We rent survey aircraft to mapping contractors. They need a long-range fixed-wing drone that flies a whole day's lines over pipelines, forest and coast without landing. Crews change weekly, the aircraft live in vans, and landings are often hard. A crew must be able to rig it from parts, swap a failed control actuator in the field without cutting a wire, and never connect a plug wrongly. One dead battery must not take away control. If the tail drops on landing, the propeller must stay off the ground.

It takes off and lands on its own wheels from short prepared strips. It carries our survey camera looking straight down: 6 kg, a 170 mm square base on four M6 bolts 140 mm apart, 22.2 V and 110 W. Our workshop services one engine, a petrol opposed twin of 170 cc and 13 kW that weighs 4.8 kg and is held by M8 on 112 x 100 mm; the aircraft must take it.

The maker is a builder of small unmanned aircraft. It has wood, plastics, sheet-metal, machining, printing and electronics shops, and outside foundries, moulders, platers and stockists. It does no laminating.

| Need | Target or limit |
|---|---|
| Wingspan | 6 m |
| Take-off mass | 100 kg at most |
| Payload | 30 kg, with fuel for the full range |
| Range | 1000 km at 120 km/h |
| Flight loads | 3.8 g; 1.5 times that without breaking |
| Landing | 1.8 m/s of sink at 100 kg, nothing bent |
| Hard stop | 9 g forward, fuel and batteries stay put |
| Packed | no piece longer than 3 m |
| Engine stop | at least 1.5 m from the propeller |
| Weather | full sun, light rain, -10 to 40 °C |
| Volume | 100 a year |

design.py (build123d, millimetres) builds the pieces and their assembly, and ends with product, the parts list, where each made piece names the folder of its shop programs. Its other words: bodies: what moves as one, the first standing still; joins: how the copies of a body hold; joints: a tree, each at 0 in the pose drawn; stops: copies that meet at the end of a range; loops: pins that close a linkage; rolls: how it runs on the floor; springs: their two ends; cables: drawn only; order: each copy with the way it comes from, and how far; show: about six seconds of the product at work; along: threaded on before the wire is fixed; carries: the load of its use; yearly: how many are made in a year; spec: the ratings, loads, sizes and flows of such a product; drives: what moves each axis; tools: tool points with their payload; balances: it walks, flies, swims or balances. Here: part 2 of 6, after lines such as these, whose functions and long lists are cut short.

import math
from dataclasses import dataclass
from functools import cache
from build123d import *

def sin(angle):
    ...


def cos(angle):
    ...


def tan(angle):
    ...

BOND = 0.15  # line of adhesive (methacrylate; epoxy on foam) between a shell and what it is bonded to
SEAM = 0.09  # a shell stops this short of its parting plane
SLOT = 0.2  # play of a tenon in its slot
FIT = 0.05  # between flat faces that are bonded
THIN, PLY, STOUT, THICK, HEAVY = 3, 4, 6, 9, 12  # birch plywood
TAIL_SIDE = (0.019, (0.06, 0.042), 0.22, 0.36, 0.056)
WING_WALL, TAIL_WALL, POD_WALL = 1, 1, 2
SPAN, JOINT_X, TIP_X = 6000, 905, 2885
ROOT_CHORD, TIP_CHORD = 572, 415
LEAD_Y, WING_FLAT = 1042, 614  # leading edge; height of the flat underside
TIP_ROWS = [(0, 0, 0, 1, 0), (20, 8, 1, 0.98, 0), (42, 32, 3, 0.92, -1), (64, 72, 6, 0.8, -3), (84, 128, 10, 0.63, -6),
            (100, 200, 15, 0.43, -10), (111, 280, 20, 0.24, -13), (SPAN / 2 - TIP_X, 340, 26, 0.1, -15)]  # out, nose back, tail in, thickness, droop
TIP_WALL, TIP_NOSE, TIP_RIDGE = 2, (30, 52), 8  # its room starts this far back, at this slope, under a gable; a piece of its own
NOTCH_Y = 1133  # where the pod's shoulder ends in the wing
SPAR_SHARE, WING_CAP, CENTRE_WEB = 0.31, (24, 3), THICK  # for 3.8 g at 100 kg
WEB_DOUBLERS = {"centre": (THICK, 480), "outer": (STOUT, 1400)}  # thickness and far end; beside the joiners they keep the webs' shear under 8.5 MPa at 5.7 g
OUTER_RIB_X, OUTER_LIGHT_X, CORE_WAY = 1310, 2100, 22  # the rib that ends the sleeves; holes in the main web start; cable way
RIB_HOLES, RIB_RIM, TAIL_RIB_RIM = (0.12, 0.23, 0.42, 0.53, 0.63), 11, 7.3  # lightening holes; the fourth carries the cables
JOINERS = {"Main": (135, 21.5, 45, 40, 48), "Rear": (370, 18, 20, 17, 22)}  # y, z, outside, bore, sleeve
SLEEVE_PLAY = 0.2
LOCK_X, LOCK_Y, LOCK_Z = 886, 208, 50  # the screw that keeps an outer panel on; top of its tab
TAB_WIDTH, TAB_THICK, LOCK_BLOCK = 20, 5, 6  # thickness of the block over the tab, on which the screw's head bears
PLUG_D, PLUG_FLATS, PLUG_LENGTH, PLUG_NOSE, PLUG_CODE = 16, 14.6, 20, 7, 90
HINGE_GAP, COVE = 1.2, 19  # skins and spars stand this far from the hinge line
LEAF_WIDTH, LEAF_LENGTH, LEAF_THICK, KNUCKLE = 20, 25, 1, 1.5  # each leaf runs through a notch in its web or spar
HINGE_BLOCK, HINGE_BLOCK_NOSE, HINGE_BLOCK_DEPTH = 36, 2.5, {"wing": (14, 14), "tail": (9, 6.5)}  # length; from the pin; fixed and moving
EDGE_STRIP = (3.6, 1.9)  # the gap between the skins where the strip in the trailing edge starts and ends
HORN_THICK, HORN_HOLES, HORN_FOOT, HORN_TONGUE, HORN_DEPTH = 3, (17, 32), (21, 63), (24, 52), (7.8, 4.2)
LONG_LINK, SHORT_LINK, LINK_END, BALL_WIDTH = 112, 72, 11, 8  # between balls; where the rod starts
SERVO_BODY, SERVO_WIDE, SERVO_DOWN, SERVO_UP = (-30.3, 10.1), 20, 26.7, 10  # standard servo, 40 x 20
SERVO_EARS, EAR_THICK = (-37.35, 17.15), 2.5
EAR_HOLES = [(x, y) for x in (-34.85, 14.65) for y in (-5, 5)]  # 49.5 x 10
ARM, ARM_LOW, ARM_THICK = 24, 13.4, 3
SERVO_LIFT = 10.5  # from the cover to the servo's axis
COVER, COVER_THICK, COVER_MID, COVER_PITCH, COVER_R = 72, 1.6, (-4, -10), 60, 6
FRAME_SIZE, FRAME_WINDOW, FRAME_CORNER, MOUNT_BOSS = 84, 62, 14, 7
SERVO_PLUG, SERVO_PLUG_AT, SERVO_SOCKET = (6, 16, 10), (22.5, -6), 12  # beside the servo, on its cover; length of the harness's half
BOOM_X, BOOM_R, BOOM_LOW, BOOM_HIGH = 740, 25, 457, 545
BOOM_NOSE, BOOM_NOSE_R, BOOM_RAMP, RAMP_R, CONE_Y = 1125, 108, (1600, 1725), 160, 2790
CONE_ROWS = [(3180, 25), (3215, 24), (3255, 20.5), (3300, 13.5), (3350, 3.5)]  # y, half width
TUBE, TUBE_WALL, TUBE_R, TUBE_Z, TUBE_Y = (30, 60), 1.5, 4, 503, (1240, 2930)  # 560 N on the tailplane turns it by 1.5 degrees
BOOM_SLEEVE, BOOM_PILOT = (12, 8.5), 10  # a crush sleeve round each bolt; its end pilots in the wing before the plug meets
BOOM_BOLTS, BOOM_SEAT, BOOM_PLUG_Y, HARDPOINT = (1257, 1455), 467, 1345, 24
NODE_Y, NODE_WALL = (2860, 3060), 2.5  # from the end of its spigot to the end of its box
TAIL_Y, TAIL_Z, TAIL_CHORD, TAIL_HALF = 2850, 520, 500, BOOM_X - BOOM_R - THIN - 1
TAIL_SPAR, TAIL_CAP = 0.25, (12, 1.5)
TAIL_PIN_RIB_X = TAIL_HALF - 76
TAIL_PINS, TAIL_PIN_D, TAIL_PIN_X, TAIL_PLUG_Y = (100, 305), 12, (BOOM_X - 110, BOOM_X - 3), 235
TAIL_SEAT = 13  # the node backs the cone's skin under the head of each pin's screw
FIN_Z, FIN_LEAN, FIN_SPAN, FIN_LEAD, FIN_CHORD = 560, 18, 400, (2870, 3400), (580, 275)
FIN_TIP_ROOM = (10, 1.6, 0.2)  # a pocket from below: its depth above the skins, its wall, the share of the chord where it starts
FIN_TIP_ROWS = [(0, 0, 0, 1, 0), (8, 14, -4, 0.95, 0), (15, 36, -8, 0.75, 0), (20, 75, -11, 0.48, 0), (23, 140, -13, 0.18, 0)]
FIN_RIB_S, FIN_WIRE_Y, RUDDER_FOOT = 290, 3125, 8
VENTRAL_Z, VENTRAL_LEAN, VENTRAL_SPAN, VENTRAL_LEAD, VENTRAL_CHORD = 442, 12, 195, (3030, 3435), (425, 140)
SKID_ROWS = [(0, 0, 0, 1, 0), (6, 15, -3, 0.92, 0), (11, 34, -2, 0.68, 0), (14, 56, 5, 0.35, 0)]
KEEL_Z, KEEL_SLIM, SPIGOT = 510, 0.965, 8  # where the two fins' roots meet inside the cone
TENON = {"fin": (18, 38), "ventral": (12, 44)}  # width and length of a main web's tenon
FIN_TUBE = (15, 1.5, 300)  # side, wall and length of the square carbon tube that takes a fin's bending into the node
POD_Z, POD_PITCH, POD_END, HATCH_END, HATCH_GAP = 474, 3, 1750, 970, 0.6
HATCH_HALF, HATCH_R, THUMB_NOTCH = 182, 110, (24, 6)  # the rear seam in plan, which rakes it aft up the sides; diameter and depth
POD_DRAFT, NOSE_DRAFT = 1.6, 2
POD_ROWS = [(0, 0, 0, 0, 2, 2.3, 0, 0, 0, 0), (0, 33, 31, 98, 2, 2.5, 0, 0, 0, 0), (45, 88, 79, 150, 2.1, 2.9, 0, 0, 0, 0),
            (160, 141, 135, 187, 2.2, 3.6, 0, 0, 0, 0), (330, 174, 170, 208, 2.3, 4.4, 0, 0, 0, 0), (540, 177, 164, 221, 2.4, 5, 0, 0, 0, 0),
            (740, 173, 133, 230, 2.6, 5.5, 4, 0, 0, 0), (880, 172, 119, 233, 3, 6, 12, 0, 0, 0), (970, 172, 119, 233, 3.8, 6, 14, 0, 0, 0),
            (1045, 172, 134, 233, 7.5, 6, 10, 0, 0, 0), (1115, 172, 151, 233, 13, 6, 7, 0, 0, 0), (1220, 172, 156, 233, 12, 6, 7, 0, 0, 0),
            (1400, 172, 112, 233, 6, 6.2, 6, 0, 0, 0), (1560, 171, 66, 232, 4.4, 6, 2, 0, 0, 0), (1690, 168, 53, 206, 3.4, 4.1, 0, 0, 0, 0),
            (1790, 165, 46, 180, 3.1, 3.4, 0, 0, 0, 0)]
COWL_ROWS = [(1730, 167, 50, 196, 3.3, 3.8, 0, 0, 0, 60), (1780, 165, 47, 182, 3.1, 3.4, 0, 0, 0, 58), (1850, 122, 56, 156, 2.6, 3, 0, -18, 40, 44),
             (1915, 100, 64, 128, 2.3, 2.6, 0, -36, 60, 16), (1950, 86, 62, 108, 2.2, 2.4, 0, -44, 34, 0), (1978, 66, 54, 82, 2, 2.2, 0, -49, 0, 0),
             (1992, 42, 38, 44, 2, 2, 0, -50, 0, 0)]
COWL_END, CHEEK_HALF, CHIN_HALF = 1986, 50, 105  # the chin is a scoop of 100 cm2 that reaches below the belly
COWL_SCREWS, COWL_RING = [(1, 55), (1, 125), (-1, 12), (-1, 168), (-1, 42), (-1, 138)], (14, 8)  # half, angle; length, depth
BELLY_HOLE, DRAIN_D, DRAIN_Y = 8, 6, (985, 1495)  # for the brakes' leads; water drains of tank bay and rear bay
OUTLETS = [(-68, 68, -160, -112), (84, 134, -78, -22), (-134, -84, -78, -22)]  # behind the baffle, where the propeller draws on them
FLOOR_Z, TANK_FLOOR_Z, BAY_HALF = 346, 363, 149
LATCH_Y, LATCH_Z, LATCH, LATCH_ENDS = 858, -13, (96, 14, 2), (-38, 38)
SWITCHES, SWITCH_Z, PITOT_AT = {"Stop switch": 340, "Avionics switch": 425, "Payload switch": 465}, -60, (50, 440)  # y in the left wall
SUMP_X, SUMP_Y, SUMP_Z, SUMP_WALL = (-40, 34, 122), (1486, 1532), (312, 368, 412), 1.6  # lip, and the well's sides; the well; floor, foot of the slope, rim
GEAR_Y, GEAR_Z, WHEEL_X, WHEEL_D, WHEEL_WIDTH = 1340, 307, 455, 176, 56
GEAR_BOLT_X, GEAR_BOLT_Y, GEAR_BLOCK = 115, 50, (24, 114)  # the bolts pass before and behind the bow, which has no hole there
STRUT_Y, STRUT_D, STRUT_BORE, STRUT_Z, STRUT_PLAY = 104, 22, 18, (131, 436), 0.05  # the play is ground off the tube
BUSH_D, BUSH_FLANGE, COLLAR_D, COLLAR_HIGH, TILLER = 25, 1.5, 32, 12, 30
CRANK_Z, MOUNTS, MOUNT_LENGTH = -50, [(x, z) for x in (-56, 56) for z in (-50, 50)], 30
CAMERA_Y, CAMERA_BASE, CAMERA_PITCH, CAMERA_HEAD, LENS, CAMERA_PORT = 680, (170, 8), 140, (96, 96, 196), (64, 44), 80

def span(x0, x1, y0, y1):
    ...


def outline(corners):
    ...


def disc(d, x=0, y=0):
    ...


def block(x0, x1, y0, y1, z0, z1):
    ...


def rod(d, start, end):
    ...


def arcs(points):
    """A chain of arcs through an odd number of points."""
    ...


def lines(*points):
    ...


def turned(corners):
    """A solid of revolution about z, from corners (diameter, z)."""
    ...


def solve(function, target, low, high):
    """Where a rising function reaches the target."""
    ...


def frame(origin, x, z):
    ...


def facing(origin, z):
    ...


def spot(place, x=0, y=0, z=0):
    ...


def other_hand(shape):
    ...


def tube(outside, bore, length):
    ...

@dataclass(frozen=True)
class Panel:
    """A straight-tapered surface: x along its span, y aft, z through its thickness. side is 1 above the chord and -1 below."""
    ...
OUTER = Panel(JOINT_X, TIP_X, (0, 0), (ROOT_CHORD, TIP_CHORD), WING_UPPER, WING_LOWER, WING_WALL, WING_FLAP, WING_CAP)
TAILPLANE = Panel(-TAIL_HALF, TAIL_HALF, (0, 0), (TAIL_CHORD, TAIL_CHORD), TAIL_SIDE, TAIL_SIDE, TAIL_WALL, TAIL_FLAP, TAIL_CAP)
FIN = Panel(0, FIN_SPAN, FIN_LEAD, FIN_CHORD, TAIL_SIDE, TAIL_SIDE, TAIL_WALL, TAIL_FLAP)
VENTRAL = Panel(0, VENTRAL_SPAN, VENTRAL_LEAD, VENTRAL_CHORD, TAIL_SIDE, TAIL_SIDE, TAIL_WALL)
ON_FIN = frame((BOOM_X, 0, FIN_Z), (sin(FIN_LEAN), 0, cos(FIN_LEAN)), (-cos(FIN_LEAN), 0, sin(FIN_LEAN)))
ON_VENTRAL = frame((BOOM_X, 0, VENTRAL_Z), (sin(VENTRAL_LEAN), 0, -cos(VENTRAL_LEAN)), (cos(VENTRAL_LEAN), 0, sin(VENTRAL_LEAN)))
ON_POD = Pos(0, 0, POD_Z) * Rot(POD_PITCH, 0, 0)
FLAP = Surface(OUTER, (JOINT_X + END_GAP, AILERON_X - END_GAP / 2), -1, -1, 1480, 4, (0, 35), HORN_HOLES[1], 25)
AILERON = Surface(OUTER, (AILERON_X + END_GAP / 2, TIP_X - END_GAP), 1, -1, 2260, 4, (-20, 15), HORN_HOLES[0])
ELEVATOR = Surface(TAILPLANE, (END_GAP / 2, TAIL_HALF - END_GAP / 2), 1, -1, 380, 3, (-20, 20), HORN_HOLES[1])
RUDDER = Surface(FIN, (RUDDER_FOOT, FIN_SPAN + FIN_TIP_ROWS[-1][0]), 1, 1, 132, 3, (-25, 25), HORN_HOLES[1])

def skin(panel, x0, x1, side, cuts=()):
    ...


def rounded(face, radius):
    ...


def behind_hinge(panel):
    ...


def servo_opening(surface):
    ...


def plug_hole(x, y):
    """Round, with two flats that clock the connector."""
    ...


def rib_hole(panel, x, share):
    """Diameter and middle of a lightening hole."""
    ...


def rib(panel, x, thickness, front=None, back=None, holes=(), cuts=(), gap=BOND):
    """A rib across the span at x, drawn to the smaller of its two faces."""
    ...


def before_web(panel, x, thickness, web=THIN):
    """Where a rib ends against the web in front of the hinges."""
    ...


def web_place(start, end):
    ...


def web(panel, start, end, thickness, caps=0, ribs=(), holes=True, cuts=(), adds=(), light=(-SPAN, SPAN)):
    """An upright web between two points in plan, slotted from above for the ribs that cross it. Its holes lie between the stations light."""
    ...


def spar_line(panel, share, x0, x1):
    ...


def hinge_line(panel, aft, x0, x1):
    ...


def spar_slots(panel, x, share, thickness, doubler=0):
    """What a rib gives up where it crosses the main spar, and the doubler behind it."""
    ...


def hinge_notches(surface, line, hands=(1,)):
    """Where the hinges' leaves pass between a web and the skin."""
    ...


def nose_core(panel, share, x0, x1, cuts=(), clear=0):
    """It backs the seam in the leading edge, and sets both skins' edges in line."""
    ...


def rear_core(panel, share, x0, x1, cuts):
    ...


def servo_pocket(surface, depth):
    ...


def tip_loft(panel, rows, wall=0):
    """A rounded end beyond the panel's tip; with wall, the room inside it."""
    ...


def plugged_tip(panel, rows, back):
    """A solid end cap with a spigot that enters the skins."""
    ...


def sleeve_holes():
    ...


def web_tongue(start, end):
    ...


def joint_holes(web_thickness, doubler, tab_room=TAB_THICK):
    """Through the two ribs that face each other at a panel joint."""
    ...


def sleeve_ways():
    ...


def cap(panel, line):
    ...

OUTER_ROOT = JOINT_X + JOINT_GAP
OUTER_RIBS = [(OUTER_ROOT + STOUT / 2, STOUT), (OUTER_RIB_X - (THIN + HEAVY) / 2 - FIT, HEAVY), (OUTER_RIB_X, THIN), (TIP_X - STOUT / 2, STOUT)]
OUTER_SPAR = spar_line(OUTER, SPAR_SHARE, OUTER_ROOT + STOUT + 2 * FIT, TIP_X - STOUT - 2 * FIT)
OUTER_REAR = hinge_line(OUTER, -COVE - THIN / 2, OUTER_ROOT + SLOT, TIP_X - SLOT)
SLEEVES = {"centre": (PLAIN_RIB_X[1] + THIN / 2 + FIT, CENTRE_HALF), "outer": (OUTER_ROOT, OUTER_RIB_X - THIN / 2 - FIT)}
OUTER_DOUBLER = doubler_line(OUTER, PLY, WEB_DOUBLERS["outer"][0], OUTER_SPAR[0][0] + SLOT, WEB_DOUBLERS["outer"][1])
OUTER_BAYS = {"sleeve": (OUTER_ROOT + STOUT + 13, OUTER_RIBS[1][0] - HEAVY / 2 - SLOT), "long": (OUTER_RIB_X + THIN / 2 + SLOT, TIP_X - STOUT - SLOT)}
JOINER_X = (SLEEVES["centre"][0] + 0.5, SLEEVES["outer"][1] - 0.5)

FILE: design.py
def outer_rib(index):
    (x, thickness), doubler = OUTER_RIBS[index], WEB_DOUBLERS["outer"][0]
    slots = spar_slots(OUTER, x, SPAR_SHARE, PLY, doubler)
    holes = (RIB_HOLES[0], *RIB_HOLES[2:4]) if index else RIB_HOLES[:1]
    return rib(OUTER, x, thickness, None, before_web(OUTER, x, thickness), holes, [joint_holes(PLY, doubler), slots + sleeve_holes(), slots, []][index])


def make_outer_rib_a():
    return outer_rib(0)


def make_outer_rib_b():
    return outer_rib(1)


def make_outer_rib_c():
    return outer_rib(2)


def make_outer_rib_g():
    return outer_rib(3)


def make_outer_main_web():
    return web(OUTER, *OUTER_SPAR, PLY, WING_CAP[1] + BOND, OUTER_RIBS[1:-1], adds=[web_tongue(1 - STOUT, 1)], light=(OUTER_LIGHT_X, TIP_X))


def make_outer_web_doubler():
    return web(OUTER, *OUTER_DOUBLER, WEB_DOUBLERS["outer"][0], WING_CAP[1] + BOND, OUTER_RIBS[1:-1], holes=False, adds=[web_tongue(1 - STOUT, 1)])


def make_outer_rear_web():
    return web(OUTER, *OUTER_REAR, THIN, cuts=hinge_notches(FLAP, OUTER_REAR) + hinge_notches(AILERON, OUTER_REAR))


def cable_way(x):
    return Vector(x, *rib_hole(OUTER, x, RIB_HOLES[3])[1:])


def make_outer_sleeve_nose_core_left():
    return nose_core(OUTER, SPAR_SHARE, *OUTER_BAYS["sleeve"], sleeve_ways()[:1])


def make_outer_sleeve_rear_core_left():
    return rear_core(OUTER, SPAR_SHARE, *OUTER_BAYS["sleeve"], [sleeve_ways()[1], rod(CORE_WAY, cable_way(JOINT_X), cable_way(OUTER_RIB_X))])


def make_outer_long_nose_core_left():
    return nose_core(OUTER, SPAR_SHARE, *OUTER_BAYS["long"])


def make_outer_long_rear_core_left():
    return rear_core(OUTER, SPAR_SHARE, *OUTER_BAYS["long"], [rod(CORE_WAY, cable_way(JOINT_X), cable_way(AILERON.station)), servo_pocket(FLAP, 34), servo_pocket(AILERON, 28)])


def make_outer_sleeve_nose_core_right():
    return other_hand(make_outer_sleeve_nose_core_left())


def make_outer_sleeve_rear_core_right():
    return other_hand(make_outer_sleeve_rear_core_left())


def make_outer_long_nose_core_right():
    return other_hand(make_outer_long_nose_core_left())


def make_outer_long_rear_core_right():
    return other_hand(make_outer_long_rear_core_left())


def make_tip_spigot():
    """On the last rib; it enters the hollow tip."""
    return rib(OUTER, TIP_X, PLY, OUTER.at(TIP_X, 0.15), OUTER.at(TIP_X, 0.65), RIB_HOLES[2:4], gap=TIP_WALL - WING_WALL + 0.5)


def make_outer_spar_cap():
    return cap(OUTER, OUTER_SPAR)


def sleeve(size, part):
    _, _, joiner, _, outside = JOINERS[size]
    return tube(outside, joiner + SLEEVE_PLAY, SLEEVES[part][1] - SLEEVES[part][0])


def make_main_centre_sleeve():
    return sleeve("Main", "centre")


def make_main_outer_sleeve():
    return sleeve("Main", "outer")


def make_rear_centre_sleeve():
    return sleeve("Rear", "centre")


def make_rear_outer_sleeve():
    return sleeve("Rear", "outer")


def make_main_joiner():
    return tube(*JOINERS["Main"][2:4], JOINER_X[1] - JOINER_X[0])


def make_rear_joiner():
    return tube(*JOINERS["Rear"][2:4], JOINER_X[1] - JOINER_X[0])


def make_lock_tab():
    shoulder = OUTER_ROOT + STOUT + FIT - LOCK_X
    with BuildPart() as part:
        with BuildSketch() as plan:
            add(span(-9, shoulder, -TAB_WIDTH / 2, TAB_WIDTH / 2))
            chamfer(plan.vertices().group_by(Axis.X)[0], 3)
            add(span(shoulder, shoulder + 12, -17, 17))
            Circle(2.5, mode=Mode.SUBTRACT)  # M5
        extrude(amount=TAB_THICK / 2, both=True)
    return part.part


TIP_ON_BED = Rot(0, 0, 45) * Rot(0, -90, 0) * Pos(-TIP_X - BOND, -TIP_CHORD / 2, 0)  # root down, chord along the bed's diagonal


def make_wing_tip_left():
    with BuildPart() as part:
        add(TIP_ON_BED * tip_loft(OUTER, TIP_ROWS))
        behind = Pos(TIP_X, TIP_NOSE[0], 0) * Rot(0, 0, TIP_NOSE[1]) * block(-500, 500, 0, 500, -100, 100)
        gable = Pos(TIP_X + TIP_ROWS[4][0] - 1, 0, TIP_RIDGE) * Rot(0, -135, 0) * block(0, 200, -100, 600, 0, 200)
        add(TIP_ON_BED * (tip_loft(OUTER, TIP_ROWS[:5], TIP_WALL) & behind & gable), mode=Mode.SUBTRACT)
    return part.part


def make_wing_tip_right():
    return other_hand(make_wing_tip_left())


# Control surfaces: two flat skins on a spar, a strip in the trailing edge, two end ribs, and two ribs that grip the horn
def surface_skin_place(surface, side):
    return surface.panel.flat(surface.station, side, surface.panel.wall / 2)


def surface_skin(surface, side):
    panel, place = surface.panel, surface_skin_place(surface, side)
    deep = 2 * panel.wall + (panel.upper[4] + panel.lower[4]) * panel.flap
    closing = surface.travel[1] if side == surface.driven else -surface.travel[0]
    front = HINGE_GAP + (side != surface.hinged) * round(deep * tan(closing) + 0.5)
    corners = [(x, panel.hinge(x, front)) for x in surface.ends] + [(x, panel.at(x, 1)) for x in surface.ends[::-1]]
    corners = [tuple(spot(place.inverse(), x, y, side * (panel.wall + FIT + panel.section(side)[4] * (panel.at(x, 1) - y))))[:2] for x, y in corners]
    with BuildPart() as part:
        with BuildSketch():
            add(outline(corners))
            if side == surface.driven:
                x, y, _ = spot(place.inverse() * surface.linkage(), -(BALL_WIDTH + HORN_THICK) / 2)
                add(span(x - (HORN_THICK + SLOT) / 2, x + (HORN_THICK + SLOT) / 2, y + HORN_TONGUE[0] - SLOT, y + HORN_TONGUE[1] + SLOT), mode=Mode.SUBTRACT)
        extrude(amount=panel.wall / 2, both=True)
    return part.part


def surface_spar_line(surface):
    return hinge_line(surface.panel, COVE + THIN / 2 - 1, surface.ends[0] + 1, surface.ends[1] - 1)


def surface_spar(surface):
    line = surface_spar_line(surface)
    return web(surface.panel, *line, THIN, holes=False, cuts=hinge_notches(surface, line))


def surface_rib(surface):
    """Drawn about the trailing edge."""
    panel, x = surface.panel, surface.station
    front = panel.hinge(x, COVE + THIN - 1) + abs(panel.sweep(1)) * THIN / 2 + FIT
    back = panel.at(x, 1) - (EDGE_STRIP[0] + 0.3) / (panel.upper[4] + panel.lower[4])
    ease = abs(panel.sweep(1)) * THIN / 2
    corners = [(y - panel.at(x, 1), panel.room(x, y + ease)[k]) for y, k in ((front, 0), (back, 0), (back, 1), (front, 1))]
    with BuildPart() as part:
        extrude(outline(corners), amount=THIN / 2, both=True)
    return part.part


def on_face(place, panel, aft, z):
    """y, in a frame on a skin, of the upright face that stands aft of the hinge line."""
    def beyond(y):
        point = spot(place, 0, y, z)
        return point.Y - panel.hinge(point.X, aft)
    return solve(beyond, 0, -50, 50)


def horn_rib(surface):
    """Square to the hinge line, from the spar aft and from skin to skin; drawn about the driven skin."""
    panel, top = surface.panel, -surface.panel.wall - BOND
    near = panel.flat(surface.station, surface.driven)
    far = panel.flat(surface.station, -surface.driven, -top).inverse() * near
    depth = lambda y: solve(lambda d: spot(far, 0, y, -d).Z, 0, -20, 60)
    front = lambda z: on_face(near, panel, COVE + THIN - 1 + FIT, z)
    low, back = -depth(front(-depth(COVE))), solve(lambda y: -depth(y), top - EDGE_STRIP[0] - 0.3, 0, panel.flap)
    with BuildPart() as part:
        extrude(outline([(front(low), low), (back, -depth(back)), (back, top), (front(top), top)]), amount=STOUT / 2, both=True)
    return part.part


def edge_place(surface):
    panel, x = surface.panel, sum(surface.ends) / 2
    return frame((x, panel.at(x, 1), 0), (1, panel.sweep(1), 0), (0, 0, 1))


def edge_section(surface):
    """y and z of the strip's corners."""
    panel, place = surface.panel, edge_place(surface)
    ys = [-gap / (panel.upper[4] + panel.lower[4]) / math.hypot(1, panel.sweep(1)) for gap in EDGE_STRIP]
    return [(y, panel.room(*tuple(spot(place, 0, y))[:2])[k]) for y, k in ((ys[0], 0), (ys[1], 0), (ys[1], 1), (ys[0], 1))]


def strip(corners, length):
    with BuildPart() as part:
        with BuildSketch(Plane.YZ):
            add(outline(corners))
        extrude(amount=length / 2, both=True)
    return part.part


def edge_strip(surface):
    corners, sweep = edge_section(surface), abs(surface.panel.sweep(1))
    return strip(corners, round((surface.ends[1] - surface.ends[0]) * math.hypot(1, sweep) + 2 * corners[0][0] * sweep - 2))


def hinge_section(surface, aft):
    """A gusset on the web (aft -1) or the spar (aft 1) that carries a leaf out to its knuckle; y and z about the pin."""
    place, top = surface.axis(surface.station), KNUCKLE - LEAF_THICK - FIT
    low = top - HINGE_BLOCK_DEPTH["wing" if surface.panel is OUTER else "tail"][aft > 0]
    face = [on_face(place, surface.panel, aft * (COVE - (aft > 0) - 2 * FIT), z) for z in (top, low)]
    return [(aft * HINGE_BLOCK_NOSE, top), (face[0], top), (face[1], low), (face[1] - aft * 4, low), (aft * HINGE_BLOCK_NOSE, top - 2)][::-aft]


def make_flap_hinge_block():
    return strip(hinge_section(FLAP, -1), HINGE_BLOCK)


def make_flap_hinge_wedge():
    return strip(hinge_section(FLAP, 1), HINGE_BLOCK)


def make_aileron_hinge_block():
    return strip(hinge_section(AILERON, -1), HINGE_BLOCK)


def make_aileron_hinge_wedge():
    return strip(hinge_section(AILERON, 1), HINGE_BLOCK)


def make_tail_hinge_block():
    return strip(hinge_section(ELEVATOR, -1), HINGE_BLOCK)


def make_tail_hinge_wedge():
    return strip(hinge_section(ELEVATOR, 1), HINGE_BLOCK)


def make_flap_edge_strip():
    return edge_strip(FLAP)


def make_aileron_edge_strip():
    return edge_strip(AILERON)


def make_elevator_edge_strip():
    return edge_strip(ELEVATOR)


def make_rudder_edge_strip():
    return edge_strip(RUDDER)


def make_wing_horn_rib():
    return horn_rib(FLAP)


def make_elevator_horn_rib():
    return horn_rib(ELEVATOR)


def make_rudder_horn_rib():
    return horn_rib(RUDDER)


def make_flap_upper_skin():
    return surface_skin(FLAP, 1)


def make_flap_lower_skin():
    return surface_skin(FLAP, -1)


def make_flap_spar():
    return surface_spar(FLAP)


def make_aileron_upper_skin():
    return surface_skin(AILERON, 1)


def make_aileron_lower_skin():
    return surface_skin(AILERON, -1)


def make_aileron_spar():
    return surface_spar(AILERON)


def make_elevator_upper_skin():
    return surface_skin(ELEVATOR, 1)


def make_elevator_lower_skin():
    return surface_skin(ELEVATOR, -1)


def make_elevator_spar():
    return surface_spar(ELEVATOR)


def make_rudder_inner_skin():
    return surface_skin(RUDDER, 1)


def make_rudder_outer_skin():
    return surface_skin(RUDDER, -1)


def make_rudder_spar():
    return surface_spar(RUDDER)


def make_wing_surface_rib():
    return surface_rib(FLAP)


def make_elevator_rib():
    return surface_rib(ELEVATOR)


def make_rudder_rib():
    return surface_rib(RUDDER)


def hinge_leaf(aft, knuckles):
    with BuildPart() as part:
        add(block(-LEAF_WIDTH / 2, LEAF_WIDTH / 2, aft * (KNUCKLE + 0.3), aft * LEAF_LENGTH, KNUCKLE - LEAF_THICK, KNUCKLE))
        for x0, x1 in knuckles:
            add(rod(2 * KNUCKLE - 0.1, (x0, 0, 0), (x1, 0, 0)))
            add(block(x0, x1, aft * 0.7, aft * 3, KNUCKLE - LEAF_THICK, KNUCKLE))
        add(rod(1.2 + 0.06 * (aft > 0), (-LEAF_WIDTH / 2, 0, 0), (LEAF_WIDTH / 2, 0, 0)), mode=Mode.SUBTRACT if aft > 0 else Mode.ADD)
    return part.part


def make_hinge_fixed_leaf():
    return hinge_leaf(-1, [(-LEAF_WIDTH / 2, -4.1), (4.1, LEAF_WIDTH / 2)])


def make_hinge_moving_leaf():
    return hinge_leaf(1, [(-4, 4)])


def make_horn():
    with BuildPart() as part:
        with BuildSketch():
            blade = outline([(HORN_FOOT[0], FIT), (HORN_FOOT[1], FIT), (HORN_FOOT[1], 3), (-5, HORN_HOLES[1] + 11), (-5, HORN_HOLES[0] - 5), (HORN_FOOT[0], 4)])
            add(blade.fillet_2d(5, blade.vertices().group_by(Axis.X)[0]))
            add(outline([(HORN_TONGUE[0], -HORN_DEPTH[0]), (HORN_TONGUE[1], -HORN_DEPTH[1]), (HORN_TONGUE[1], FIT), (HORN_TONGUE[0], FIT)]))
            with Locations(*[(0, z) for z in HORN_HOLES]):
                Circle(1.5, mode=Mode.SUBTRACT)  # M3
        extrude(amount=HORN_THICK / 2, both=True)
    return part.part


# Servo, its cover and its link
COVER_SCREWS = [(COVER_MID[0] + a * COVER_PITCH / 2, COVER_MID[1] + b * COVER_PITCH / 2) for a in (-1, 1) for b in (-1, 1)]
SERVO_ON_COVER = frame((0, 0, -SERVO_LIFT), (0, 1, 0), (1, 0, 0))


def make_servo_case():
    with BuildPart() as part:
        add(block(*SERVO_BODY, -SERVO_WIDE / 2, SERVO_WIDE / 2, -SERVO_DOWN, SERVO_UP))
        fillet(part.edges().filter_by(Axis.Z), 1)
        with BuildSketch():
            add(span(*SERVO_EARS, -SERVO_WIDE / 2, SERVO_WIDE / 2))
            with Locations(*EAR_HOLES):
                Circle(1.6, mode=Mode.SUBTRACT)  # brass eyelets
        extrude(amount=EAR_THICK)
        add(rod(13, (0, 0, SERVO_UP), (0, 0, SERVO_UP + 1.6)))
        add(rod(6, (0, 0, 4), (0, 0, SERVO_UP + 2)), mode=Mode.SUBTRACT)
    return part.part


def make_servo_arm():
    with BuildPart() as part:
        add(rod(5.9, (0, 0, 4.1), (0, 0, ARM_LOW)))  # 25-tooth spline
        with BuildSketch(Plane.XY.offset(ARM_LOW)):
            Circle(5)
            with Locations((0, ARM / 2)):
                SlotCenterToCenter(ARM, 7.5, rotation=90)
            add(disc(3, 0, ARM), mode=Mode.SUBTRACT)  # M3
        extrude(amount=ARM_THICK)
        add(rod(5.5, (0, 0, ARM_LOW + ARM_THICK), (0, 0, ARM_LOW + ARM_THICK + 1.8)))  # its screw
    return part.part


def make_servo_cover_left():
    with BuildPart() as part:
        with BuildSketch():
            with Locations(COVER_MID):
                RectangleRounded(COVER, COVER, COVER_R)
            with Locations((ARM_LOW + ARM_THICK / 2, 0)):
                RectangleRounded(ARM_THICK + 2, 38, 1.5, mode=Mode.SUBTRACT)
            with Locations(*COVER_SCREWS):
                Circle(1.3, mode=Mode.SUBTRACT)
        extrude(amount=COVER_THICK)
        for y0, y1 in ((SERVO_EARS[0] - 1.5, SERVO_BODY[0] - 0.4), (SERVO_BODY[1] + 0.4, SERVO_EARS[1] + 1.5)):
            add(block(-11, 0, y0, y1, 0.5 - SERVO_LIFT - SERVO_WIDE / 2, 0))  # posts for the ears
        for x, y in EAR_HOLES:
            add(SERVO_ON_COVER * rod(2.3, (x, y, 0), (x, y, -11)), mode=Mode.SUBTRACT)
    return part.part


def make_servo_cover_right():
    return other_hand(make_servo_cover_left())


def make_steering_servo_mount():
    """A servo cover with four bosses, for screws that come through the nose frame from behind."""
    with BuildPart() as part:
        add(make_servo_cover_left())
        for x, y in COVER_SCREWS:
            add(rod(8, (x, y, COVER_THICK), (x, y, -MOUNT_BOSS)))
            add(rod(2.3, (x, y, COVER_THICK), (x, y, -MOUNT_BOSS)), mode=Mode.SUBTRACT)
    return part.part


def make_servo_frame():
    with BuildPart() as part:
        with BuildSketch() as plan:
            with Locations(COVER_MID):
                RectangleRounded(FRAME_SIZE, FRAME_SIZE, 12)
                Rectangle(FRAME_WINDOW, FRAME_WINDOW, mode=Mode.SUBTRACT)
            chamfer(plan.faces()[0].inner_wires()[0].vertices(), FRAME_CORNER)
            with Locations(*COVER_SCREWS):
                Circle(0.8, mode=Mode.SUBTRACT)
        extrude(amount=THICK / 2, both=True)
    return part.part


def make_link_socket():
    with BuildPart() as part:
        add(rod(9, (0, 0, -2.25), (0, 0, 2.25)))
        add(block(2, 8, -2, 2, -2, 2))
        add(rod(5.5, (7, 0, 0), (20, 0, 0)))
        add(rod(6.06, (0, 0, -3), (0, 0, 3)), mode=Mode.SUBTRACT)
        add(rod(3, (LINK_END - 2, 0, 0), (20, 0, 0)), mode=Mode.SUBTRACT)  # M3
    return part.part


def make_link_ball():
    half = BALL_WIDTH / 2
    with BuildPart() as part:
        add(turned([(3.1, -half), (7, -half), (7, -2.3), (6, -2.3), (6, 2.3), (7, 2.3), (7, half), (3.1, half)]))
    return part.part


def panel_socket(key):
    """key: the angle at which its key stands."""
    with BuildPart() as part:
        add(rod(PLUG_D, (0, 0, 0), (0, 0, -PLUG_LENGTH)))
        add(turned([(0, 0), (13.6, 0), (12, -1.5), (12, -PLUG_NOSE - 1), (0, -PLUG_NOSE - 1)]), mode=Mode.SUBTRACT)
        add(Rot(0, 0, key) * block(-0.8, 0.8, 5, 6.2, -2, -PLUG_NOSE - 1))
        add(block(-PLUG_D, PLUG_D, -PLUG_FLATS / 2, PLUG_FLATS / 2, 1, -2 * PLUG_LENGTH), mode=Mode.INTERSECT)
    return part.part


def panel_plug(key):
    with BuildPart() as part:
        add(turned([(0, -PLUG_NOSE), (10.6, -PLUG_NOSE), (12, 1 - PLUG_NOSE), (12, 1), (PLUG_D, 1), (PLUG_D, PLUG_LENGTH), (0, PLUG_LENGTH)]))
        add(Rot(0, 0, key) * block(-1.1, 1.1, 4.9, 6.2, 1, -PLUG_NOSE), mode=Mode.SUBTRACT)
        add(block(-PLUG_D, PLUG_D, -PLUG_FLATS / 2, PLUG_FLATS / 2, -PLUG_LENGTH, 2 * PLUG_LENGTH), mode=Mode.INTERSECT)
    return part.part


def make_panel_socket():
    return panel_socket(0)


def make_panel_plug():
    return panel_plug(0)


def make_coded_socket():
    """The right wing's, keyed apart from the left's."""
    return panel_socket(PLUG_CODE)


def make_charge_socket():
    """Keyed apart from the camera's beside it, and from both wings'."""
    return panel_socket(2 * PLUG_CODE)


def make_coded_plug():
    return panel_plug(PLUG_CODE)


def servo_plug_nose(play):
    wide, _, high = SERVO_PLUG
    return block(1 + play - wide / 2, wide / 2 - 1 - play, play - PLUG_NOSE, 0, -1 - play, 1 + play - high)


def servo_plug_key(side, play):
    """A rib in the plug's mouth, and with play the groove for it in the socket's nose. It lies off the middle, so that no plug fits the other kind upside down."""
    return block(side * (1.2 - play), side * 2.5, -PLUG_NOSE - 0.5, 0, -3.5 - play, play - 2.5)


def servo_plug(side):
    """Ends the servo's own lead. y runs along it, and it lies on z = 0."""
    wide, long, high = SERVO_PLUG
    with BuildPart() as part:
        add(block(-wide / 2, wide / 2, -long, 0, -high, 0))
        add(servo_plug_nose(0), mode=Mode.SUBTRACT)
        add(servo_plug_key(side, 0))
        add(block(-1.5, 1.5, -4, -2, -high, -high - 0.8))  # catch
    return part.part


def servo_socket(side):
    """Ends the harness."""
    wide, _, high = SERVO_PLUG
    with BuildPart() as part:
        add([block(-wide / 2, wide / 2, 0, SERVO_SOCKET, -high, -0.5), servo_plug_nose(0)])
        add(servo_plug_key(side, 0.2), mode=Mode.SUBTRACT)
        add([block(-2, 2, 3, 5, -high, -high - 1), block(-2, 2, -6, 9, -high - 1, -high - 2)])  # latch; without its hook
    return part.part


def make_servo_plug():
    return servo_plug(1)


def make_servo_socket():
    return servo_socket(1)


def make_choke_plug():
    """Keyed apart from the throttle servo's beside it."""
    return servo_plug(-1)


def make_choke_socket():
    return servo_socket(-1)


# Booms; their own x runs aft, y up and z outboard
BOOM_TOP = WING_FLAT - SEAM
BOOM_AXES = (BOOM_LOW + BOOM_R, BOOM_HIGH - BOOM_R)
BOOM_ROOM = BOOM_R - TAIL_WALL - BOND - 0.04

def boom_body(inset, past):
    """Half a boom with its pylon, run on past the wing and the cone."""
    top, run = BOOM_TOP + 60, (BOOM_RAMP[1] - BOOM_RAMP[0]) / (BOOM_TOP - BOOM_HIGH)
    far = CONE_Y + past + 60
    with BuildPart() as part:
        with BuildSketch() as side:
            add(outline([(BOOM_NOSE, BOOM_LOW), (far, BOOM_LOW), (far, BOOM_HIGH), (BOOM_RAMP[1], BOOM_HIGH), (BOOM_RAMP[0] - 60 * run, top), (BOOM_NOSE, top)]))
            fillet(side.vertices().group_by(Axis.X)[0].sort_by(Axis.Y)[0], BOOM_NOSE_R)
            fillet(side.vertices().filter_by_position(Axis.X, BOOM_RAMP[1] - 1, BOOM_RAMP[1] + 1), RAMP_R)
            if inset:
                offset(amount=-inset, kind=Kind.INTERSECTION)
        extrude(amount=BOOM_R - inset)
        extrude(side.sketch, amount=-5)
        rim = part.faces().sort_by(Axis.Z)[-1].edges().filter_by(lambda e: e.center().Y < top - 5 and e.center().X < far - 5)
        fillet(rim, BOOM_R - inset - 0.01)
        add(block(0, CONE_Y + past, 0, BOOM_TOP + past, -5, 50), mode=Mode.INTERSECT)
    return part.part


def make_boom_half_left():
    with BuildPart() as part:
        add(boom_body(0, 1))
        add(boom_body(TAIL_WALL, 2), mode=Mode.SUBTRACT)
        add(block(0, CONE_Y - SEAM, 0, BOOM_TOP, SEAM, 50), mode=Mode.INTERSECT)
        for y in BOOM_BOLTS:
            add(rod(18, (y, BOOM_LOW - 5, 0), (y, BOOM_SEAT, 0)), mode=Mode.SUBTRACT)  # for the bolts' key
    return part.part


def make_boom_half_right():
    return other_hand(make_boom_half_left())


def oval(r):
    """The boom's section: x across, y up."""
    low, high = BOOM_AXES
    return Wire([*arcs([(r, low), (0, low - r), (-r, low)]), *lines((-r, low), (-r, high)), *arcs([(-r, high), (0, high + r), (r, high)]), *lines((r, high), (r, low))])


def tube_section(inset=0):
    """Of the boom's tube: x across, y up."""
    wide, high = (size / 2 - inset for size in TUBE)
    return rounded(span(-wide, wide, TUBE_Z - high, TUBE_Z + high), max(TUBE_R - inset, 1))


def along_boom(face, y0, y1):
    return Solid.extrude(Plane.XZ.offset(-y0) * face, (0, y1 - y0, 0))


def former(thickness):
    with BuildPart() as part:
        with BuildSketch():
            add(Face(oval(BOOM_ROOM)))
            add(tube_section(-SLOT / 2), mode=Mode.SUBTRACT)
        extrude(amount=thickness / 2, both=True)
    return part.part


def make_boom_former():
    return former(PLY)


def make_cone_former():
    return former(HEAVY)


def make_hardpoint():
    with BuildPart() as part:
        with BuildSketch():
            add([Face(oval(BOOM_ROOM)), span(-BOOM_ROOM, BOOM_ROOM, BOOM_AXES[1], WING_FLAT - FIT)])
            add([span(-BOOM_R, BOOM_R, 0, BOOM_SEAT), tube_section(-SLOT / 2)], mode=Mode.SUBTRACT)
        extrude(amount=HARDPOINT / 2, both=True)
        add(rod(BOOM_SLEEVE[0] + 0.1, (0, BOOM_SEAT, 0), (0, WING_FLAT, 0)), mode=Mode.SUBTRACT)
    return part.part


def make_boom_plug_plate():
    with BuildPart() as part:
        with BuildSketch():
            add(span(-BOOM_ROOM, BOOM_ROOM, BOOM_BOLTS[0] + HARDPOINT / 2 + FIT, BOOM_BOLTS[1] - HARDPOINT / 2 - FIT))
            add(plug_hole(0, BOOM_PLUG_Y), mode=Mode.SUBTRACT)
        extrude(amount=STOUT / 2, both=True)
    return part.part


def make_boom_tube():
    """Bought plain, and drilled through the hardpoints once these are bonded on"""
    with BuildPart() as part:
        add(along_boom(tube_section(), *TUBE_Y))
        add(along_boom(tube_section(TUBE_WALL), *TUBE_Y), mode=Mode.SUBTRACT)
        for y in BOOM_BOLTS:
            add(rod(BOOM_SLEEVE[0] + 0.1, (0, y, BOOM_LOW), (0, y, BOOM_HIGH)), mode=Mode.SUBTRACT)
        add(rod(12, (0, BOOM_PLUG_Y, TUBE_Z), (0, BOOM_PLUG_Y, BOOM_HIGH)), mode=Mode.SUBTRACT)  # the cables run inside
    return part.part


def make_boom_sleeve():
    with BuildPart() as part:
        add(tube(*BOOM_SLEEVE, WING_FLAT + BOOM_PILOT - BOOM_SEAT))
        chamfer(part.edges().filter_by(GeomType.CIRCLE).group_by(Axis.Z)[-1].sort_by(SortBy.RADIUS)[-1], 0.8)
    return part.part


# Tail cones: the end of a boom with the roots of its two fins
def fin_plan(z):
    s = (z - FIN_Z) / cos(FIN_LEAN)
    return FIN.at(s, 0), FIN.width(s)


UPPER_KEEL = Panel(KEEL_Z, FIN_Z, *zip(fin_plan(KEEL_Z), fin_plan(FIN_Z)), TAIL_SIDE, TAIL_SIDE, TAIL_WALL)
LOWER_KEEL = Panel(KEEL_Z, VENTRAL_Z, *zip(fin_plan(KEEL_Z), (VENTRAL_LEAD[0], VENTRAL_CHORD[0])), TAIL_SIDE, TAIL_SIDE, TAIL_WALL)


@cache
def cone_body(inset, past=0):
    more = past + 2 * bool(inset)
    across = lambda y, r: frame((y, 0, 0), (0, 0, -1), (1, 0, 0)) * oval(r - inset)
    level = lambda panel, z: frame((0, z, 0), (1, 0, 0), (0, -1, 0)) * panel.profile(z, inset / KEEL_SLIM, KEEL_SLIM)
    with BuildPart() as part:
        add(Solid.extrude(Face(across(CONE_Y - more, BOOM_R)), (CONE_ROWS[0][0] - CONE_Y + more, 0, 0)))
        add(Solid.make_loft([across(y, r) for y, r in CONE_ROWS]))
        add(Solid.make_loft([level(LOWER_KEEL, VENTRAL_Z - 8 - more), level(UPPER_KEEL, KEEL_Z), level(UPPER_KEEL, FIN_Z + 12 + more)], True))
    return part.part


def keel_trim(panel, z, lean, up, side):
    """What is cut off above (or below) the leaning face on which a fin stands. side is 1 on the outer half."""
    points = []
    for t in [0.135 * k for k in range(9)] + [1.5, 2]:
        level = z
        for _ in range(5):
            y, half = panel.point(level, 1, t, TAIL_WALL * (side < 0))
            level = z - up * side * half * KEEL_SLIM * tan(lean)
        points.append((y, level))
    (y0, z0), (y1, z1), far = points[0], points[-1], z + up * 40
    return Face(Wire([*arcs(points), *lines(points[-1], (y1 + 30, z1), (y1 + 30, far), (y0 - 8, far), (y0 - 8, z0), points[0])]))


def cone_cuts(side):
    holes = [disc(5.5 if side > 0 else TAIL_PIN_D + 1, TAIL_Y + y, TAIL_Z) for y in TAIL_PINS] + (side < 0) * [disc(PLUG_D + 1, TAIL_Y + TAIL_PLUG_Y, TAIL_Z)]
    return [keel_trim(UPPER_KEEL, FIN_Z, FIN_LEAN, 1, side), keel_trim(LOWER_KEEL, VENTRAL_Z, VENTRAL_LEAN, -1, side), *holes]


@cache
def cone_half(side):
    with BuildPart() as part:
        add(cone_body(0))
        add(cone_body(TAIL_WALL), mode=Mode.SUBTRACT)
        add(block(CONE_Y + SEAM, 2 * CONE_Y, 0, 2 * FIN_Z, side * SEAM, side * 50), mode=Mode.INTERSECT)
        for cut in cone_cuts(side):
            extrude(Pos(0, 0, -50) * cut, amount=100, dir=(0, 0, 1), mode=Mode.SUBTRACT)
    return part.part


def make_cone_outer_half_left():
    return cone_half(1)


def make_cone_inner_half_left():
    return cone_half(-1)


def make_cone_outer_half_right():
    return other_hand(cone_half(1))


def make_cone_inner_half_right():
    return other_hand(cone_half(-1))


def fin_spar_line(panel):
    return spar_line(panel, TAIL_SPAR, PLY + STOUT, panel.tip - SPIGOT - STOUT)


def tenon_reach(panel, which):
    """How far the tenon runs back from where the web starts."""
    return (PLY + STOUT) * math.hypot(1, panel.sweep(TAIL_SPAR)) + TENON[which][1]


def fin_tube_place():
    """Behind the fin's main web, from the end of its tenon."""
    return web_place(*fin_spar_line(FIN)) * Pos(-tenon_reach(FIN, "fin"), 0, -(STOUT + FIN_TUBE[0]) / 2 - FIT)


def make_fin_tube():
    side, wall, length = FIN_TUBE
    with BuildPart() as part:
        with BuildSketch(Plane.YZ):
            Rectangle(side, side)
            Rectangle(side - 2 * wall, side - 2 * wall, mode=Mode.SUBTRACT)
        extrude(amount=length)
    return part.part


def make_tail_node_left():
    """Plugs into the boom's tube, and takes the tailplane's pins and the fins' roots; x outboard from the boom's middle."""
    pins, here, half = [TAIL_Y + y for y in TAIL_PINS], Pos(-BOOM_X, 0, 0), FIN_TUBE[0] / 2 + SLOT
    socket = here * ON_FIN * fin_tube_place()
    with BuildPart() as part:
        add(along_boom(tube_section(TUBE_WALL + BOND), *NODE_Y))
        add(along_boom(tube_section(), TUBE_Y[1] + FIT, pins[0]))  # shoulder
        for y in pins:
            add(along_boom(Face(oval(BOOM_ROOM)), y - 2, y + 2))
        add(along_boom(tube_section(TUBE_WALL + BOND + NODE_WALL), *NODE_Y), mode=Mode.SUBTRACT)
        add(block(0, 3, NODE_Y[1] - 20, pins[1], BOOM_LOW + 8, BOOM_HIGH - 8))  # spine
        for y in pins:
            add(rod(TAIL_PIN_D + 4, (-BOOM_ROOM + 1.5, y, TAIL_Z), (BOOM_ROOM - 1.5, y, TAIL_Z)))
            add(rod(TAIL_SEAT, (0, y, TAIL_Z), (BOOM_R, y, TAIL_Z)) & along_boom(Face(oval(BOOM_ROOM)), y - TAIL_SEAT, y + TAIL_SEAT))
        add(socket * block(-4, 110, -14, 14, -half - 5, half + STOUT + 5) & block(3 - BOOM_R, BOOM_R - 3, pins[0], pins[1], TUBE_Z, 2 * FIN_Z))  # pad for the fin
        add(block(-11, 11, NODE_Y[1] - 62, NODE_Y[1], TUBE_Z + TUBE[1] / 2 - 3, FIN_Z + 8))  # its gusset
        add(block(-11, 11, pins[1] - 75, pins[1] + 2, VENTRAL_Z - 4, BOOM_LOW + 18))  # pad for the ventral fin
        for place, panel, which in ((ON_FIN, FIN, "fin"), (ON_VENTRAL, VENTRAL, "ventral")):
            add(here * place * block(BOND - FIT, 100, CONE_Y, 2 * CONE_Y, -50, 50), mode=Mode.SUBTRACT)
            wide, thick = TENON[which][0] / 2 + SLOT, STOUT / 2 + SLOT
            add(here * place * web_place(*fin_spar_line(panel)) * block(-tenon_reach(panel, which) - 1, 20, -wide, wide, -thick, thick), mode=Mode.SUBTRACT)
        add(socket * block(-1, 100, -half, half, -half, half), mode=Mode.SUBTRACT)
        for y in pins:
            add(rod(TAIL_PIN_D + 0.3, (-BOOM_R, y, TAIL_Z), (TAIL_PIN_X[1] - BOOM_X + FIT, y, TAIL_Z)), mode=Mode.SUBTRACT)
            add(rod(5.5, (-BOOM_R, y, TAIL_Z), (BOOM_R, y, TAIL_Z)), mode=Mode.SUBTRACT)
    return part.part


def make_tail_node_right():
    return other_hand(make_tail_node_left())


def make_tail_stub():
    with BuildPart() as part:
        with BuildSketch():
            add(Face(TAILPLANE.profile(0)))
            add([*(disc(TAIL_PIN_D + 0.5, y) for y in TAIL_PINS), plug_hole(TAIL_PLUG_Y, 0)], mode=Mode.SUBTRACT)
        extrude(amount=THIN / 2, both=True)
    return part.part


# Fins and ventral fins
def fin_cuts(side):
    return [behind_hinge(FIN)] + (side > 0) * [servo_opening(RUDDER)]


def make_fin_inner_skin_left():
    return skin(FIN, BOND, FIN_SPAN, 1, fin_cuts(1))


def make_fin_outer_skin_left():
    return skin(FIN, BOND, FIN_SPAN, -1, fin_cuts(-1))


def make_fin_inner_skin_right():
    return other_hand(make_fin_inner_skin_left())


def make_fin_outer_skin_right():
    return other_hand(make_fin_outer_skin_left())


def fin_root_rib(panel, which, cuts):
    x = BOND + PLY / 2
    y, sweep = panel.at(x, TAIL_SPAR), panel.sweep(TAIL_SPAR)
    half, wide = (STOUT * math.hypot(1, sweep) + PLY * sweep) / 2 + SLOT, TENON[which][0] / 2 + SLOT
    return rib(panel, x, PLY, None, panel.at(x, 1) - 30, cuts=[span(y - half, y + half, -wide, wide), *cuts])


def fin_web(panel, which):
    wide = TENON[which][0] / 2
    return web(panel, *fin_spar_line(panel), STOUT, holes=False, adds=[span(-tenon_reach(panel, which), 1, -wide, wide)])


def make_fin_root_rib():
    x, sweep, side = BOND + PLY / 2, FIN.sweep(TAIL_SPAR), FIN_TUBE[0] / 2 + SLOT
    y = FIN.at(x, TAIL_SPAR)
    tube_slot = span(y, y + (STOUT / 2 + 2 * side) * math.hypot(1, sweep) + PLY / 2 * sweep, -side, side)
    return fin_root_rib(FIN, "fin", [tube_slot, disc(22, FIN_WIRE_Y), disc(18, FIN_WIRE_Y + 50), disc(14, FIN_WIRE_Y + 100)])


def make_fin_main_web():
    return fin_web(FIN, "fin")


FIN_REAR = hinge_line(FIN, -COVE - THIN / 2, PLY + 1.2, FIN_SPAN - SPIGOT - 1)


def make_fin_rear_web():
    return web(FIN, *FIN_REAR, THIN, holes=False, cuts=hinge_notches(RUDDER, FIN_REAR))


def make_fin_nose_core():
    return nose_core(FIN, TAIL_SPAR, PLY + 1, FIN_SPAN - SPIGOT - 1, clear=STOUT)


def make_fin_rib():
    front = FIN.at(FIN_RIB_S + THIN / 2, TAIL_SPAR) + STOUT / 2 * math.hypot(1, FIN.sweep(TAIL_SPAR)) + FIT
    return rib(FIN, FIN_RIB_S, THIN, front, before_web(FIN, FIN_RIB_S, THIN), (0.4, 0.52))


def make_fin_tip():
    back = FIN.hinge(FIN_SPAN - SPIGOT, -COVE)
    with BuildPart() as part:
        add(plugged_tip(FIN, FIN_TIP_ROWS, back))
        room = FIN.body(FIN_SPAN - SPIGOT - 1, FIN_SPAN + FIN_TIP_ROOM[0], FIN.wall + BOND + FIN_TIP_ROOM[1])
        add(room & block(0, 2 * FIN_SPAN, FIN.at(FIN_SPAN, FIN_TIP_ROOM[2]), back - 3, -50, 50), mode=Mode.SUBTRACT)
    return part.part


def make_ventral_skin_left():
    return skin(VENTRAL, BOND, VENTRAL_SPAN, 1)


def make_ventral_skin_right():
    return other_hand(make_ventral_skin_left())


def make_ventral_root_rib():
    return fin_root_rib(VENTRAL, "ventral", [disc(*rib_hole(VENTRAL, PLY, share)) for share in (0.45, 0.55)])


def make_ventral_web():
    return fin_web(VENTRAL, "ventral")


def make_skid():
    return plugged_tip(VENTRAL, SKID_ROWS, VENTRAL.at(VENTRAL_SPAN, 0.75))


# Tailplane
TAIL_END_RIB_X = TAIL_HALF - STOUT / 2
TAIL_RIBS, TAIL_CORE_HALF = [(k * TAIL_PIN_RIB_X, THIN) for k in (-1, 1)], TAIL_PIN_X[0] - 1
TAIL_MAIN = spar_line(TAILPLANE, TAIL_SPAR, FIT + STOUT - TAIL_HALF, TAIL_HALF - STOUT - FIT)
TAIL_REAR = hinge_line(TAILPLANE, -COVE - THIN / 2, -TAIL_HALF, TAIL_HALF)


def tail_cuts(side):
    return [behind_hinge(TAILPLANE)] + (side < 0) * [servo_opening(ELEVATOR), servo_opening(ELEVATOR).mirror(Plane.YZ)]


def make_tailplane_upper_skin():
    return skin(TAILPLANE, -TAIL_HALF, TAIL_HALF, 1, tail_cuts(1))


def make_tailplane_lower_skin():
    return skin(TAILPLANE, -TAIL_HALF, TAIL_HALF, -1, tail_cuts(-1))


def tail_rib_holes():
    return [*(disc(TAIL_PIN_D + 0.1, y) for y in TAIL_PINS), plug_hole(TAIL_PLUG_Y, 0)]


def make_tailplane_rib():
    return rib(TAILPLANE, 0, THIN, None, before_web(TAILPLANE, 0, 0), (0.1, 0.32, 0.39), tail_rib_holes() + spar_slots(TAILPLANE, 0, TAIL_SPAR, PLY))


def make_tailplane_end_rib():
    return rib(TAILPLANE, 0, STOUT, None, before_web(TAILPLANE, 0, 0), (0.1, 0.32, 0.39), tail_rib_holes())


def make_tailplane_main_web():
    return web(TAILPLANE, *TAIL_MAIN, PLY, TAIL_CAP[1] + BOND, TAIL_RIBS)


def make_tailplane_spar_cap():
    return cap(TAILPLANE, TAIL_MAIN)


def make_tailplane_rear_web():
    return web(TAILPLANE, *TAIL_REAR, THIN, holes=False, cuts=hinge_notches(ELEVATOR, TAIL_REAR, (-1, 1)))


def make_tailplane_nose_core():
    return nose_core(TAILPLANE, TAIL_SPAR, -TAIL_CORE_HALF, TAIL_CORE_HALF)


def make_tailplane_rear_core():
    cuts = [servo_pocket(ELEVATOR, 50), rod(10, (ELEVATOR.station, TAIL_PLUG_Y, 0), (TAIL_HALF, TAIL_PLUG_Y, 0))]
    return rear_core(TAILPLANE, TAIL_SPAR, -TAIL_CORE_HALF, TAIL_CORE_HALF, cuts + [cut.mirror(Plane.YZ) for cut in cuts])


def make_tail_pin():
    length = TAIL_PIN_X[1] - TAIL_PIN_X[0]
    with BuildPart() as part:
        add(rod(TAIL_PIN_D, (0, 0, 0), (0, 0, -length)))
        chamfer(part.edges().filter_by(GeomType.CIRCLE), 1)
        add(turned([(0, 0), (5, 0), (5, -16), (4.2, -16), (4.2, -20), (0, -21.3)]), mode=Mode.SUBTRACT)  # M5
    return part.part


# Pod and cowl
def blend(rows, u):
    """The row at u, 0 to 1, on the cubic spline whose poles are the given rows."""
    count = len(rows) - 3
    knots, t = [0] * 3 + list(range(count + 1)) + [count] * 3, u * count
    k = max(0, min(int(t), count - 1))
    poles = list(rows[k:k + 4])
    for step in (1, 2, 3):
        for j in range(3, step - 1, -1):
            share = (t - knots[j + k]) / (knots[j + k + 4 - step] - knots[j + k])
            poles[j] = [a + share * (b - a) for a, b in zip(poles[j - 1], poles[j])]
    return poles[3]


def hull_line(rows, u, side, angle, base=0):
    y, half, up, down, n_up, n_down, tumble, drop, cheek, chin = blend(rows, u)
    n, high = (n_up, up) if side > 0 else (n_down, down)
    r = (abs(cos(angle)) ** n + abs(sin(angle)) ** n) ** (-1 / n)
    rise = r * sin(angle)
    z = base + (high - base) * rise
    swell = cheek * math.exp(-abs((drop + side * z - CRANK_Z) / CHEEK_HALF) ** 3) - (side > 0) * tumble * rise ** 2
    x = r * cos(angle) * (half - z * tan(POD_DRAFT) + swell)
    z += (side < 0) * chin * math.exp(-abs(x / CHIN_HALF) ** 3) * rise
    return Vector(x, y + z * tan(NOSE_DRAFT) * max(0, 1 - y / 300) ** 2, drop + side * z)


def hull_point(rows, u, side, angle, inset=0, base=0):
    """A point inset below the surface, and the outward normal. side is 1 above the seam; angle runs 0 to 180 from the left."""
    here = hull_line(rows, u, side, angle, base)
    along, around = hull_line(rows, u + 1e-5, side, angle, base) - here, hull_line(rows, u, side, angle + 0.01, base) - here
    normal = along.normalized().cross(around.normalized()).normalized() * side
    return here - normal * inset, normal


def station(rows, y):
    return solve(lambda u: blend(rows, u)[0], y, 0, 1)


def ring_angles(count):
    return [k * 180 / count + 7 * sin(4 * k * 180 / count) for k in range(count + 1)]


@cache
def pod_half(side, inset=0, base=SEAM):
    """The pod above or below its seam, run on past the firewall; with inset, the room inside it."""
    wires, count = [], 3 * (len(POD_ROWS) - 3)
    for k in range(count + 1):
        u = 0.004 + 0.996 * k / count
        points = [hull_point(POD_ROWS, u, side, angle, inset, base)[0] for angle in ring_angles(28)]
        if inset:
            points[0].Z = points[-1].Z = -side * 0.3
        if k in (0, count):
            y = blend(POD_ROWS, u)[0] + inset
            points = [Vector(p.X, y + (k == 0) * side * p.Z * tan(NOSE_DRAFT), p.Z) for p in points]
        wires.append(Wire([Edge.make_spline(points, parameters=list(range(len(points)))), *lines(points[-1], points[0])]))
    return Solid.make_loft(wires)


def pod_shell(side, y0, y1):
    with BuildPart() as part:
        add(pod_half(side))
        add(pod_half(side, POD_WALL), mode=Mode.SUBTRACT)
        add(block(-300, 300, y0, y1, -300, 300), mode=Mode.INTERSECT)
    return part.part


def pod_half_width(y, z):
    """Of the deck, at a place given from the runway."""
    _, y, z = spot(ON_POD.inverse(), 0, y, z)
    u = station(POD_ROWS, y)
    return hull_line(POD_ROWS, u, 1, solve(lambda angle: hull_line(POD_ROWS, u, 1, angle).Z, z, 0, 90)).X


def on_wall(y, z, inset=0):
    """A frame on the pod's left side: z out of the wall, x aft."""
    u, side = station(POD_ROWS, y), 1 if z > 0 else -1
    point, normal = hull_point(POD_ROWS, u, side, solve(lambda angle: abs(hull_line(POD_ROWS, u, side, angle).Z), abs(z), 0, 90), inset)
    return frame(point, Vector(0, 0, 1).cross(normal), normal)


def on_belly(x, y):
    u = station(POD_ROWS, y)
    point, normal = hull_point(POD_ROWS, u, -1, solve(lambda angle: -hull_line(POD_ROWS, u, -1, angle).X, -x, 0, 180))
    return frame(point, normal.cross(Vector(0, 1, 0)), normal)


def in_pod(x, y, z):
    return tuple(spot(ON_POD.inverse(), x, y, z))[:2]


BRAKE_EXIT = (GEAR_BOLT_X - 70, GEAR_Y + 58)
BELLY_Z = GEAR_Z + 8


def tub_cuts():
    y = in_pod(0, GEAR_Y, BELLY_Z)[1]
    wide, long = GEAR_BLOCK[0] / 2 + 2, GEAR_BLOCK[1] / 2 + 2
    windows = [rounded(span(k * GEAR_BOLT_X - wide, k * GEAR_BOLT_X + wide, y - long, y + long), 4) for k in (-1, 1)]
    front, back = in_pod(0, SUMP_Y[0], SUMP_Z[0])[1], in_pod(0, SUMP_Y[1], SUMP_Z[0] + 26)[1]
    windows.append(rounded(span(SUMP_X[1] - 1.5, SUMP_X[2] + 1.5, front - 1.5, back + 1.5), 4))  # the gap round the sump is sealed with polysulphide
    return [disc(COLLAR_D + 4, *in_pod(0, STRUT_Y, BELLY_Z)), disc(CAMERA_PORT, *in_pod(0, CAMERA_Y, FLOOR_Z - 60)), *windows,
            *(disc(BELLY_HOLE, *in_pod(k * BRAKE_EXIT[0], BRAKE_EXIT[1], BELLY_Z)) for k in (-1, 1)), *(disc(DRAIN_D, *in_pod(0, y, BELLY_Z)) for y in DRAIN_Y)]


def tub_holes():
    """Diameter and frame of the holes that are drilled square to the wall."""
    latch = on_wall(LATCH_Y, LATCH_Z)
    latches = [(4.5, latch), *((3.4, latch * Pos(x, 0, 0)) for x in LATCH_ENDS)]
    return [*latches, *((d, flipped(place, "Y")) for d, place in latches), *((12.2, on_wall(y, SWITCH_Z)) for y in SWITCHES.values()), (8.1, on_belly(*PITOT_AT))]


def make_pod_tub():
    with BuildPart() as part:
        add(pod_shell(-1, -10, POD_END))
        for cut in tub_cuts():
            extrude(cut, amount=300, both=True, mode=Mode.SUBTRACT)
        for d, place in tub_holes():
            add(place * rod(d, (0, 0, -6), (0, 0, 3)), mode=Mode.SUBTRACT)
    return part.part


def hatch_plan(gap):
    return rounded(span(-HATCH_HALF - gap, HATCH_HALF + gap, -2 * HATCH_R, HATCH_END + gap), HATCH_R + gap)


def hatch_cut():
    d, deep = THUMB_NOTCH
    kept = hatch_plan(-HATCH_GAP) - disc(d, 0, HATCH_END + d / 2 - deep)
    return (span(-250, 250, HATCH_END - HATCH_R, HATCH_END + 50) - kept).face()


def make_nose_hatch():
    with BuildPart() as part:
        add(pod_shell(1, -10, HATCH_END))
        extrude(hatch_cut(), amount=300, both=True, mode=Mode.SUBTRACT)
    return part.part


SADDLE_Z, SADDLE_FLAT = WING_FLAT - BOND, 12  # the seat ends in a flat as wide as the cutter
SADDLE = (in_pod(0, NOTCH_Y, WING_FLAT + 72)[1], in_pod(0, LEAD_Y + ROOT_CHORD + 2, WING_FLAT)[1])


def saddle_height(y):
    return (SADDLE_Z - POD_Z - y * sin(POD_PITCH)) / cos(POD_PITCH)


def make_pod_deck():
    with BuildPart() as part:
        add(pod_shell(1, HATCH_END - HATCH_R, POD_END))
        extrude(hatch_plan(HATCH_GAP), amount=300, both=True, mode=Mode.SUBTRACT)
        with BuildSketch(Plane.YZ):
            (front, back), step = SADDLE, SADDLE[1] - SADDLE_FLAT
            add(outline([(front, saddle_height(front)), (step, saddle_height(step)), (step, saddle_height(back)), (back, saddle_height(back)), (back, 300), (front, 300)]))
        extrude(amount=300, both=True, mode=Mode.SUBTRACT)
    return part.part


@cache
def cowl_body(inset=0):
    wires, count = [], 20
    for k in range(count + 1):
        upper, lower = ([hull_point(COWL_ROWS, k / count, side, angle, inset)[0] for angle in ring_angles(32)] for side in (1, -1))
        for end in (0, -1):
            upper[end] = lower[end] = (upper[end] + lower[end]) / 2
        if k in (0, count):
            y = sum(p.Y for p in upper + lower) / len(upper + lower)
            upper, lower = ([Vector(p.X, y, p.Z) for p in half] for half in (upper, lower))
        wires.append(Wire([Edge.make_spline(half, parameters=list(range(len(half)))) for half in (upper, lower[::-1])]))
    return Solid.make_loft(wires)


COWL_UPRIGHT = Rot(90, 0, 0) * Pos(0, -POD_END, 0)  # the cowl and its ring are drawn with z aft from the firewall


def cowl_screws():
    u = station(COWL_ROWS, POD_END + COWL_RING[0] / 2)
    return [COWL_UPRIGHT * facing(*hull_point(COWL_ROWS, u, side, angle)) for side, angle in COWL_SCREWS]


def cowl_cuts():
    return [rounded(span(x0, x1, -high, -low), 22) for x0, x1, low, high in OUTLETS]
